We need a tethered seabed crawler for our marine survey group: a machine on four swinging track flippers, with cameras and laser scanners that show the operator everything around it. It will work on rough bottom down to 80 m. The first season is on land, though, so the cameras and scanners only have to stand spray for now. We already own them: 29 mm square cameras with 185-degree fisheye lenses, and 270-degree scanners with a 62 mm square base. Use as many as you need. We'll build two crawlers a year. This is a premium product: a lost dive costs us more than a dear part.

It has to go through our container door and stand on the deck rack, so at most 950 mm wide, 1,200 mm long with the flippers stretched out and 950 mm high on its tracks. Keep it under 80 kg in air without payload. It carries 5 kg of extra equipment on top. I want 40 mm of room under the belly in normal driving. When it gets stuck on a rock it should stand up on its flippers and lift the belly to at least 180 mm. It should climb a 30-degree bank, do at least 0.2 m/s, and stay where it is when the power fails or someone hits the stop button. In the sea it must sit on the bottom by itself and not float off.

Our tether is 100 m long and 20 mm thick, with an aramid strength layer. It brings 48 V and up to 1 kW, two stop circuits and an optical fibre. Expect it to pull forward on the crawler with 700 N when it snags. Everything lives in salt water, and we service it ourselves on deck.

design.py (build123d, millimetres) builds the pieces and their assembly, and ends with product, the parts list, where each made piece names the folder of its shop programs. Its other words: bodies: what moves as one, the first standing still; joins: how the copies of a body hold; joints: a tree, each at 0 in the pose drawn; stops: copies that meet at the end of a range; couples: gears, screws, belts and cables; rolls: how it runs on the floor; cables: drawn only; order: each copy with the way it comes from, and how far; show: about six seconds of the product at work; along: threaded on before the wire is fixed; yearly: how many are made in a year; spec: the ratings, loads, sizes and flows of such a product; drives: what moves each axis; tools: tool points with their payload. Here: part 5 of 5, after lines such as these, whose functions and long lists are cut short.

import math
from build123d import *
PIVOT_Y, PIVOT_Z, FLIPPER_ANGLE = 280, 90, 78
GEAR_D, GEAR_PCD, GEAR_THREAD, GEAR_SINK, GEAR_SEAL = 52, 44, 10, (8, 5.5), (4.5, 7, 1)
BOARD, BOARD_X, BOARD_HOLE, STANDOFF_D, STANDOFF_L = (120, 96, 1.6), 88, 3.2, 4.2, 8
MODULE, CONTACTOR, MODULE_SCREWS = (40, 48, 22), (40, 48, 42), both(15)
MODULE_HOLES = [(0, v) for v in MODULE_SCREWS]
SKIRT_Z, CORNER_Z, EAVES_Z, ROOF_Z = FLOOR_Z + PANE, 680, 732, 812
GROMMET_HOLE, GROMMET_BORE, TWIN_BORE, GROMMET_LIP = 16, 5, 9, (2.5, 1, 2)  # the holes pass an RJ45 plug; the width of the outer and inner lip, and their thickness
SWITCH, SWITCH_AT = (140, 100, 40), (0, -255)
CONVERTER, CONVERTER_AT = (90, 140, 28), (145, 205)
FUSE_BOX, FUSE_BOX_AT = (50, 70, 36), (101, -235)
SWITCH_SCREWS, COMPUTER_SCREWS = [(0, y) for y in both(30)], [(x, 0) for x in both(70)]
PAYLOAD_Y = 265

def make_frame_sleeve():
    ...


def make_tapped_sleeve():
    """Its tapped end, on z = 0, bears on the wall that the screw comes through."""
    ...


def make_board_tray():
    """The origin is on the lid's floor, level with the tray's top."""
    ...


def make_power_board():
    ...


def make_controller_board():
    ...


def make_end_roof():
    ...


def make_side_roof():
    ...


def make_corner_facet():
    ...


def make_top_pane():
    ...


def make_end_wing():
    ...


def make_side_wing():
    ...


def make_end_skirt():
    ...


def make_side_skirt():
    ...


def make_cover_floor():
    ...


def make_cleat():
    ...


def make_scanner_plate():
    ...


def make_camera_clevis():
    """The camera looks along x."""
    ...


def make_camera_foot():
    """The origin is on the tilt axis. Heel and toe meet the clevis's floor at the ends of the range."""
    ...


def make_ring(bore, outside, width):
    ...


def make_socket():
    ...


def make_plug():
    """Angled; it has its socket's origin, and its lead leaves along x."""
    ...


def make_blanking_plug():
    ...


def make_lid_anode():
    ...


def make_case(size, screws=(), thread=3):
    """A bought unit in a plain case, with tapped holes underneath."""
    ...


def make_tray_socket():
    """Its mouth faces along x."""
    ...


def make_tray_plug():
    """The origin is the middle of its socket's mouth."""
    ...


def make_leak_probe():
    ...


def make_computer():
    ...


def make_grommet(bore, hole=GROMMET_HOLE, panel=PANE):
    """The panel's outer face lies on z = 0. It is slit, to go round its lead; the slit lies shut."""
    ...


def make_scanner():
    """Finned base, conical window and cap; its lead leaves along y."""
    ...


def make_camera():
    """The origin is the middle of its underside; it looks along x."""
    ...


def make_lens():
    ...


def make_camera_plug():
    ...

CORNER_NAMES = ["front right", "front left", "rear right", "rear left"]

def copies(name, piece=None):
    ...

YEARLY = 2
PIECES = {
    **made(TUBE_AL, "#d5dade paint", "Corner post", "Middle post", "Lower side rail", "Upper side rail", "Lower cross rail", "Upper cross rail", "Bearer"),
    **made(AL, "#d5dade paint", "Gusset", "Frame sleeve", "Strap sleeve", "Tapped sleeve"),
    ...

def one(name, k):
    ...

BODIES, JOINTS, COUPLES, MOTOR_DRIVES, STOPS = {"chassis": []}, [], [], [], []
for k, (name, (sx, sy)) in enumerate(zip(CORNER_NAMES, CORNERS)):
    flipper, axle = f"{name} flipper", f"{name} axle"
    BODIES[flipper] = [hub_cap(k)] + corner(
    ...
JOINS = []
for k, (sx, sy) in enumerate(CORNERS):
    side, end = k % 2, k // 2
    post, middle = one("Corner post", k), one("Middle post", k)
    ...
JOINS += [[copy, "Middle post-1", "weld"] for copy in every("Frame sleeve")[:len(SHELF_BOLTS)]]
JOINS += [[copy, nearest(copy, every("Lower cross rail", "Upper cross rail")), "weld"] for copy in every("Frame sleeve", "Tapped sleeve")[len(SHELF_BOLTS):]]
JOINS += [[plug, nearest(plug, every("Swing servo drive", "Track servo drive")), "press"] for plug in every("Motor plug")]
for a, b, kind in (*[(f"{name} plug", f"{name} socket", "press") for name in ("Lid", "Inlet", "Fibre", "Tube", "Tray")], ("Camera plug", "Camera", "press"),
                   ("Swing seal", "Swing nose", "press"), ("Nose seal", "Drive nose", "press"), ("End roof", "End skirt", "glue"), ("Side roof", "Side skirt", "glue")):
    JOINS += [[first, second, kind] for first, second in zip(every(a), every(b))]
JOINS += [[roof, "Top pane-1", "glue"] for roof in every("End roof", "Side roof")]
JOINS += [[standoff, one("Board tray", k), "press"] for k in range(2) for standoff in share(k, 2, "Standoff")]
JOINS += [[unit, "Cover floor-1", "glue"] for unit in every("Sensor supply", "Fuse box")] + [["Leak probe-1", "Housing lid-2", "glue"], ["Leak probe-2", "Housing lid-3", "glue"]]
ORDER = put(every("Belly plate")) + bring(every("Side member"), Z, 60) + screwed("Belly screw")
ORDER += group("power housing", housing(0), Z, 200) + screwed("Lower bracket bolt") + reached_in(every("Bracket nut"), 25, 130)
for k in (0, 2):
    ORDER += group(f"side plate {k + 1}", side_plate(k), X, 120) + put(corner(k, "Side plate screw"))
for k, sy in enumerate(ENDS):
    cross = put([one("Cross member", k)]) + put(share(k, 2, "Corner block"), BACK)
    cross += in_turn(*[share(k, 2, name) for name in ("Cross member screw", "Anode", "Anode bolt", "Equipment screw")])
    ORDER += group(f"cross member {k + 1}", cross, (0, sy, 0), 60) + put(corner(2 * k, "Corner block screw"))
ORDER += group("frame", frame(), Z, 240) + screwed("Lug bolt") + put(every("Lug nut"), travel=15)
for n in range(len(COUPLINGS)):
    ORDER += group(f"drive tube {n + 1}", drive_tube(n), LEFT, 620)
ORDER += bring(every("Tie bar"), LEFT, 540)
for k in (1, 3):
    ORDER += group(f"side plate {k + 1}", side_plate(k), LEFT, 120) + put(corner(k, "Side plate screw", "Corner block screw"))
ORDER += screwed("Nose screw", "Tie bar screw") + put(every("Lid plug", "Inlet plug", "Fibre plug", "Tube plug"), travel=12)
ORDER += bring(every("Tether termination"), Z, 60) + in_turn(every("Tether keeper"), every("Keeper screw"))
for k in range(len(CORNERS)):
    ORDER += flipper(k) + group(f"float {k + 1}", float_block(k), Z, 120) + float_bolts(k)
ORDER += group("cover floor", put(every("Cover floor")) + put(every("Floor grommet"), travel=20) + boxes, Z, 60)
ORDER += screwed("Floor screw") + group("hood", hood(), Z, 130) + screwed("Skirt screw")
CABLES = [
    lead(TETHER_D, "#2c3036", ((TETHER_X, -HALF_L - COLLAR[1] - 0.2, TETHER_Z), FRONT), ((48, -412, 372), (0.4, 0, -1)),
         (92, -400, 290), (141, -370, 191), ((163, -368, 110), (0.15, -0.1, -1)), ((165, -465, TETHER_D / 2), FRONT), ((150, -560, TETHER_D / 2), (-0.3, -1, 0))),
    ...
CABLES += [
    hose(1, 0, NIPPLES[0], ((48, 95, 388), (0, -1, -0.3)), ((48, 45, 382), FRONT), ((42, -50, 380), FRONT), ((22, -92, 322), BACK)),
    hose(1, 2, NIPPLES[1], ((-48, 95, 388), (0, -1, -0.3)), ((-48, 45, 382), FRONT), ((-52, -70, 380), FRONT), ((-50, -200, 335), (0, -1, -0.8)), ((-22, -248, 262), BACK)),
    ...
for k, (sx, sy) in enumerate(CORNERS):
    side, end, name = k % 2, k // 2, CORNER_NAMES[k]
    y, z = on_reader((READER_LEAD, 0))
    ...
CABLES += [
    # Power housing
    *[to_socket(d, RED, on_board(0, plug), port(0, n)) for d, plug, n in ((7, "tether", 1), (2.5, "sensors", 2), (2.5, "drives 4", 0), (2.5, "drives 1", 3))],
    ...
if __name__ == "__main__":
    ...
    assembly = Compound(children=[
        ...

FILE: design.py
        *copies("Inlet socket", make_socket()),  # Inlet socket
        *copies("Inlet plug", make_plug()),  # Inlet plug
        *copies("Fibre socket", make_socket()),  # Fibre socket
        *copies("Fibre plug", make_plug()),  # Fibre plug
        *copies("Blanking plug", make_blanking_plug()),  # Blanking plug
        *copies("Vent seal", make_ring(*GEAR_SEAL)),  # Vent seal
        *copies("Vent screw"),  # Vent screw
        *copies("Lid anode", make_lid_anode()),  # Lid anode
        *copies("Lid anode screw"),  # Lid anode screw
        *copies("Board tray", make_board_tray()),  # Board tray
        *copies("Tray screw"),  # Tray screw
        *copies("Standoff", make_ring(3, STANDOFF_D, STANDOFF_L)),  # Standoff
        *copies("Board screw"),  # Board screw
        *copies("Power board", make_power_board()),  # Power board
        *copies("Controller board", make_controller_board()),  # Controller board
        *copies("Contactor", make_case(CONTACTOR, MODULE_HOLES)),  # Contactor
        *copies("Shunt regulator", make_case(MODULE, MODULE_HOLES)),  # Shunt regulator
        *copies("Serial server", make_case(MODULE, MODULE_HOLES)),  # Serial server
        *copies("Fibre converter", make_case(MODULE, MODULE_HOLES)),  # Fibre converter
        *copies("Inertial unit", make_case(MODULE, MODULE_HOLES)),  # Inertial unit
        *copies("Tray socket", make_tray_socket()),  # Tray socket
        *copies("Tray plug", make_tray_plug()),  # Tray plug
        *copies("Leak probe", make_leak_probe()),  # Leak probe
        *copies("Module screw"),  # Module screw
        *copies("Cover floor", make_cover_floor()),  # Cover floor
        *copies("Floor grommet", make_grommet(GROMMET_BORE)),  # Floor grommet
        *copies("Floor screw"),  # Floor screw
        *copies("Cleat", make_cleat()),  # Cleat
        *copies("Skirt screw"),  # Skirt screw
        *copies("End skirt", make_end_skirt()),  # End skirt
        *copies("Side skirt", make_side_skirt()),  # Side skirt
        *copies("End wing", make_end_wing()),  # End wing
        *copies("Side wing", make_side_wing()),  # Side wing
        *copies("End roof", make_end_roof()),  # End roof
        *copies("Side roof", make_side_roof()),  # Side roof
        *copies("Corner facet", make_corner_facet()),  # Corner facet
        *copies("Top pane", make_top_pane()),  # Top pane
        *copies("Grommet", make_grommet(GROMMET_BORE)),  # Grommet
        *copies("Scanner grommet", make_grommet(TWIN_BORE)),  # Scanner grommet
        *copies("Scanner plate", make_scanner_plate()),  # Scanner plate
        *copies("Laser scanner", make_scanner()),  # Laser scanner
        *copies("Scanner screw"),  # Scanner screw
        *copies("Camera clevis", make_camera_clevis()),  # Camera clevis
        *copies("Clevis screw"),  # Clevis screw
        *copies("Tilt bolt"),  # Tilt bolt
        *copies("Tilt nut"),  # Tilt nut
        *copies("Camera foot", make_camera_foot()),  # Camera foot
        *copies("Camera screw"),  # Camera screw
        *copies("Camera", make_camera()),  # Camera
        *copies("Fisheye lens", make_lens()),  # Fisheye lens
        *copies("Camera plug", make_camera_plug()),  # Camera plug
        *copies("Network switch", make_case(SWITCH, SWITCH_SCREWS, 4)),  # Network switch
        *copies("Image computer", make_computer()),  # Image computer
        *copies("Sensor supply", make_case(CONVERTER)),  # Sensor supply
        *copies("Fuse box", make_case(FUSE_BOX)),  # Fuse box
        *copies("Box screw"),  # Box screw
        *copies("Payload screw"),  # Payload screw
        *copies("Payload nut"),  # Payload nut
        *copies("Frame sleeve", make_frame_sleeve()),  # Frame sleeve
        *copies("Tapped sleeve", make_tapped_sleeve()),  # Tapped sleeve
    ])

SWINGS, TRACKS = ([f"{name} {joint}" for name in CORNER_NAMES] for joint in ("swing", "track"))

product = {
    "name": "Four-flipper seabed crawler with surround-view cameras",
    "yearly": YEARLY,
    "pieces": PIECES,
    "bodies": BODIES,
    "joins": JOINS,
    "joints": JOINTS,
    "stops": STOPS,
    "couples": COUPLES,
    "drives": MOTOR_DRIVES,
    "rolls": {"along": [0, -1, 0], "wheels": [[joint, one("Sprocket", k)] for k, joint in enumerate(TRACKS)]},
    "tools": [{"on": "Cover floor-1", "at": [0, PAYLOAD_Y, SKIRT_Z], "payload_kg": 5}],
    "cables": CABLES,
    "order": ORDER,
    "show": [
        {"move": {"roll": 300}, "seconds": 1.5},
        {"move": {joint: -FLIPPER_ANGLE for joint in SWINGS}, "seconds": 1.5},
        {"move": {"roll": 700, **{joint: -40 for joint in SWINGS[:2]}}, "seconds": 1.5},
        {"move": {joint: 35 for joint in SWINGS}, "seconds": 1.5},
        {"move": {"roll": 0, **{joint: 0 for joint in SWINGS}}, "seconds": 1.5}],
    "spec": {"grams": 60000, "volts": 48, "watts": 1000,
             "loads": [{"joint": SWINGS[0], "newton_metres": 70}, {"joint": TRACKS[0], "newton_metres": 20}, {"on": "Tether termination-1", "newtons": 700, "way": [0, -1, 0]}]},
}
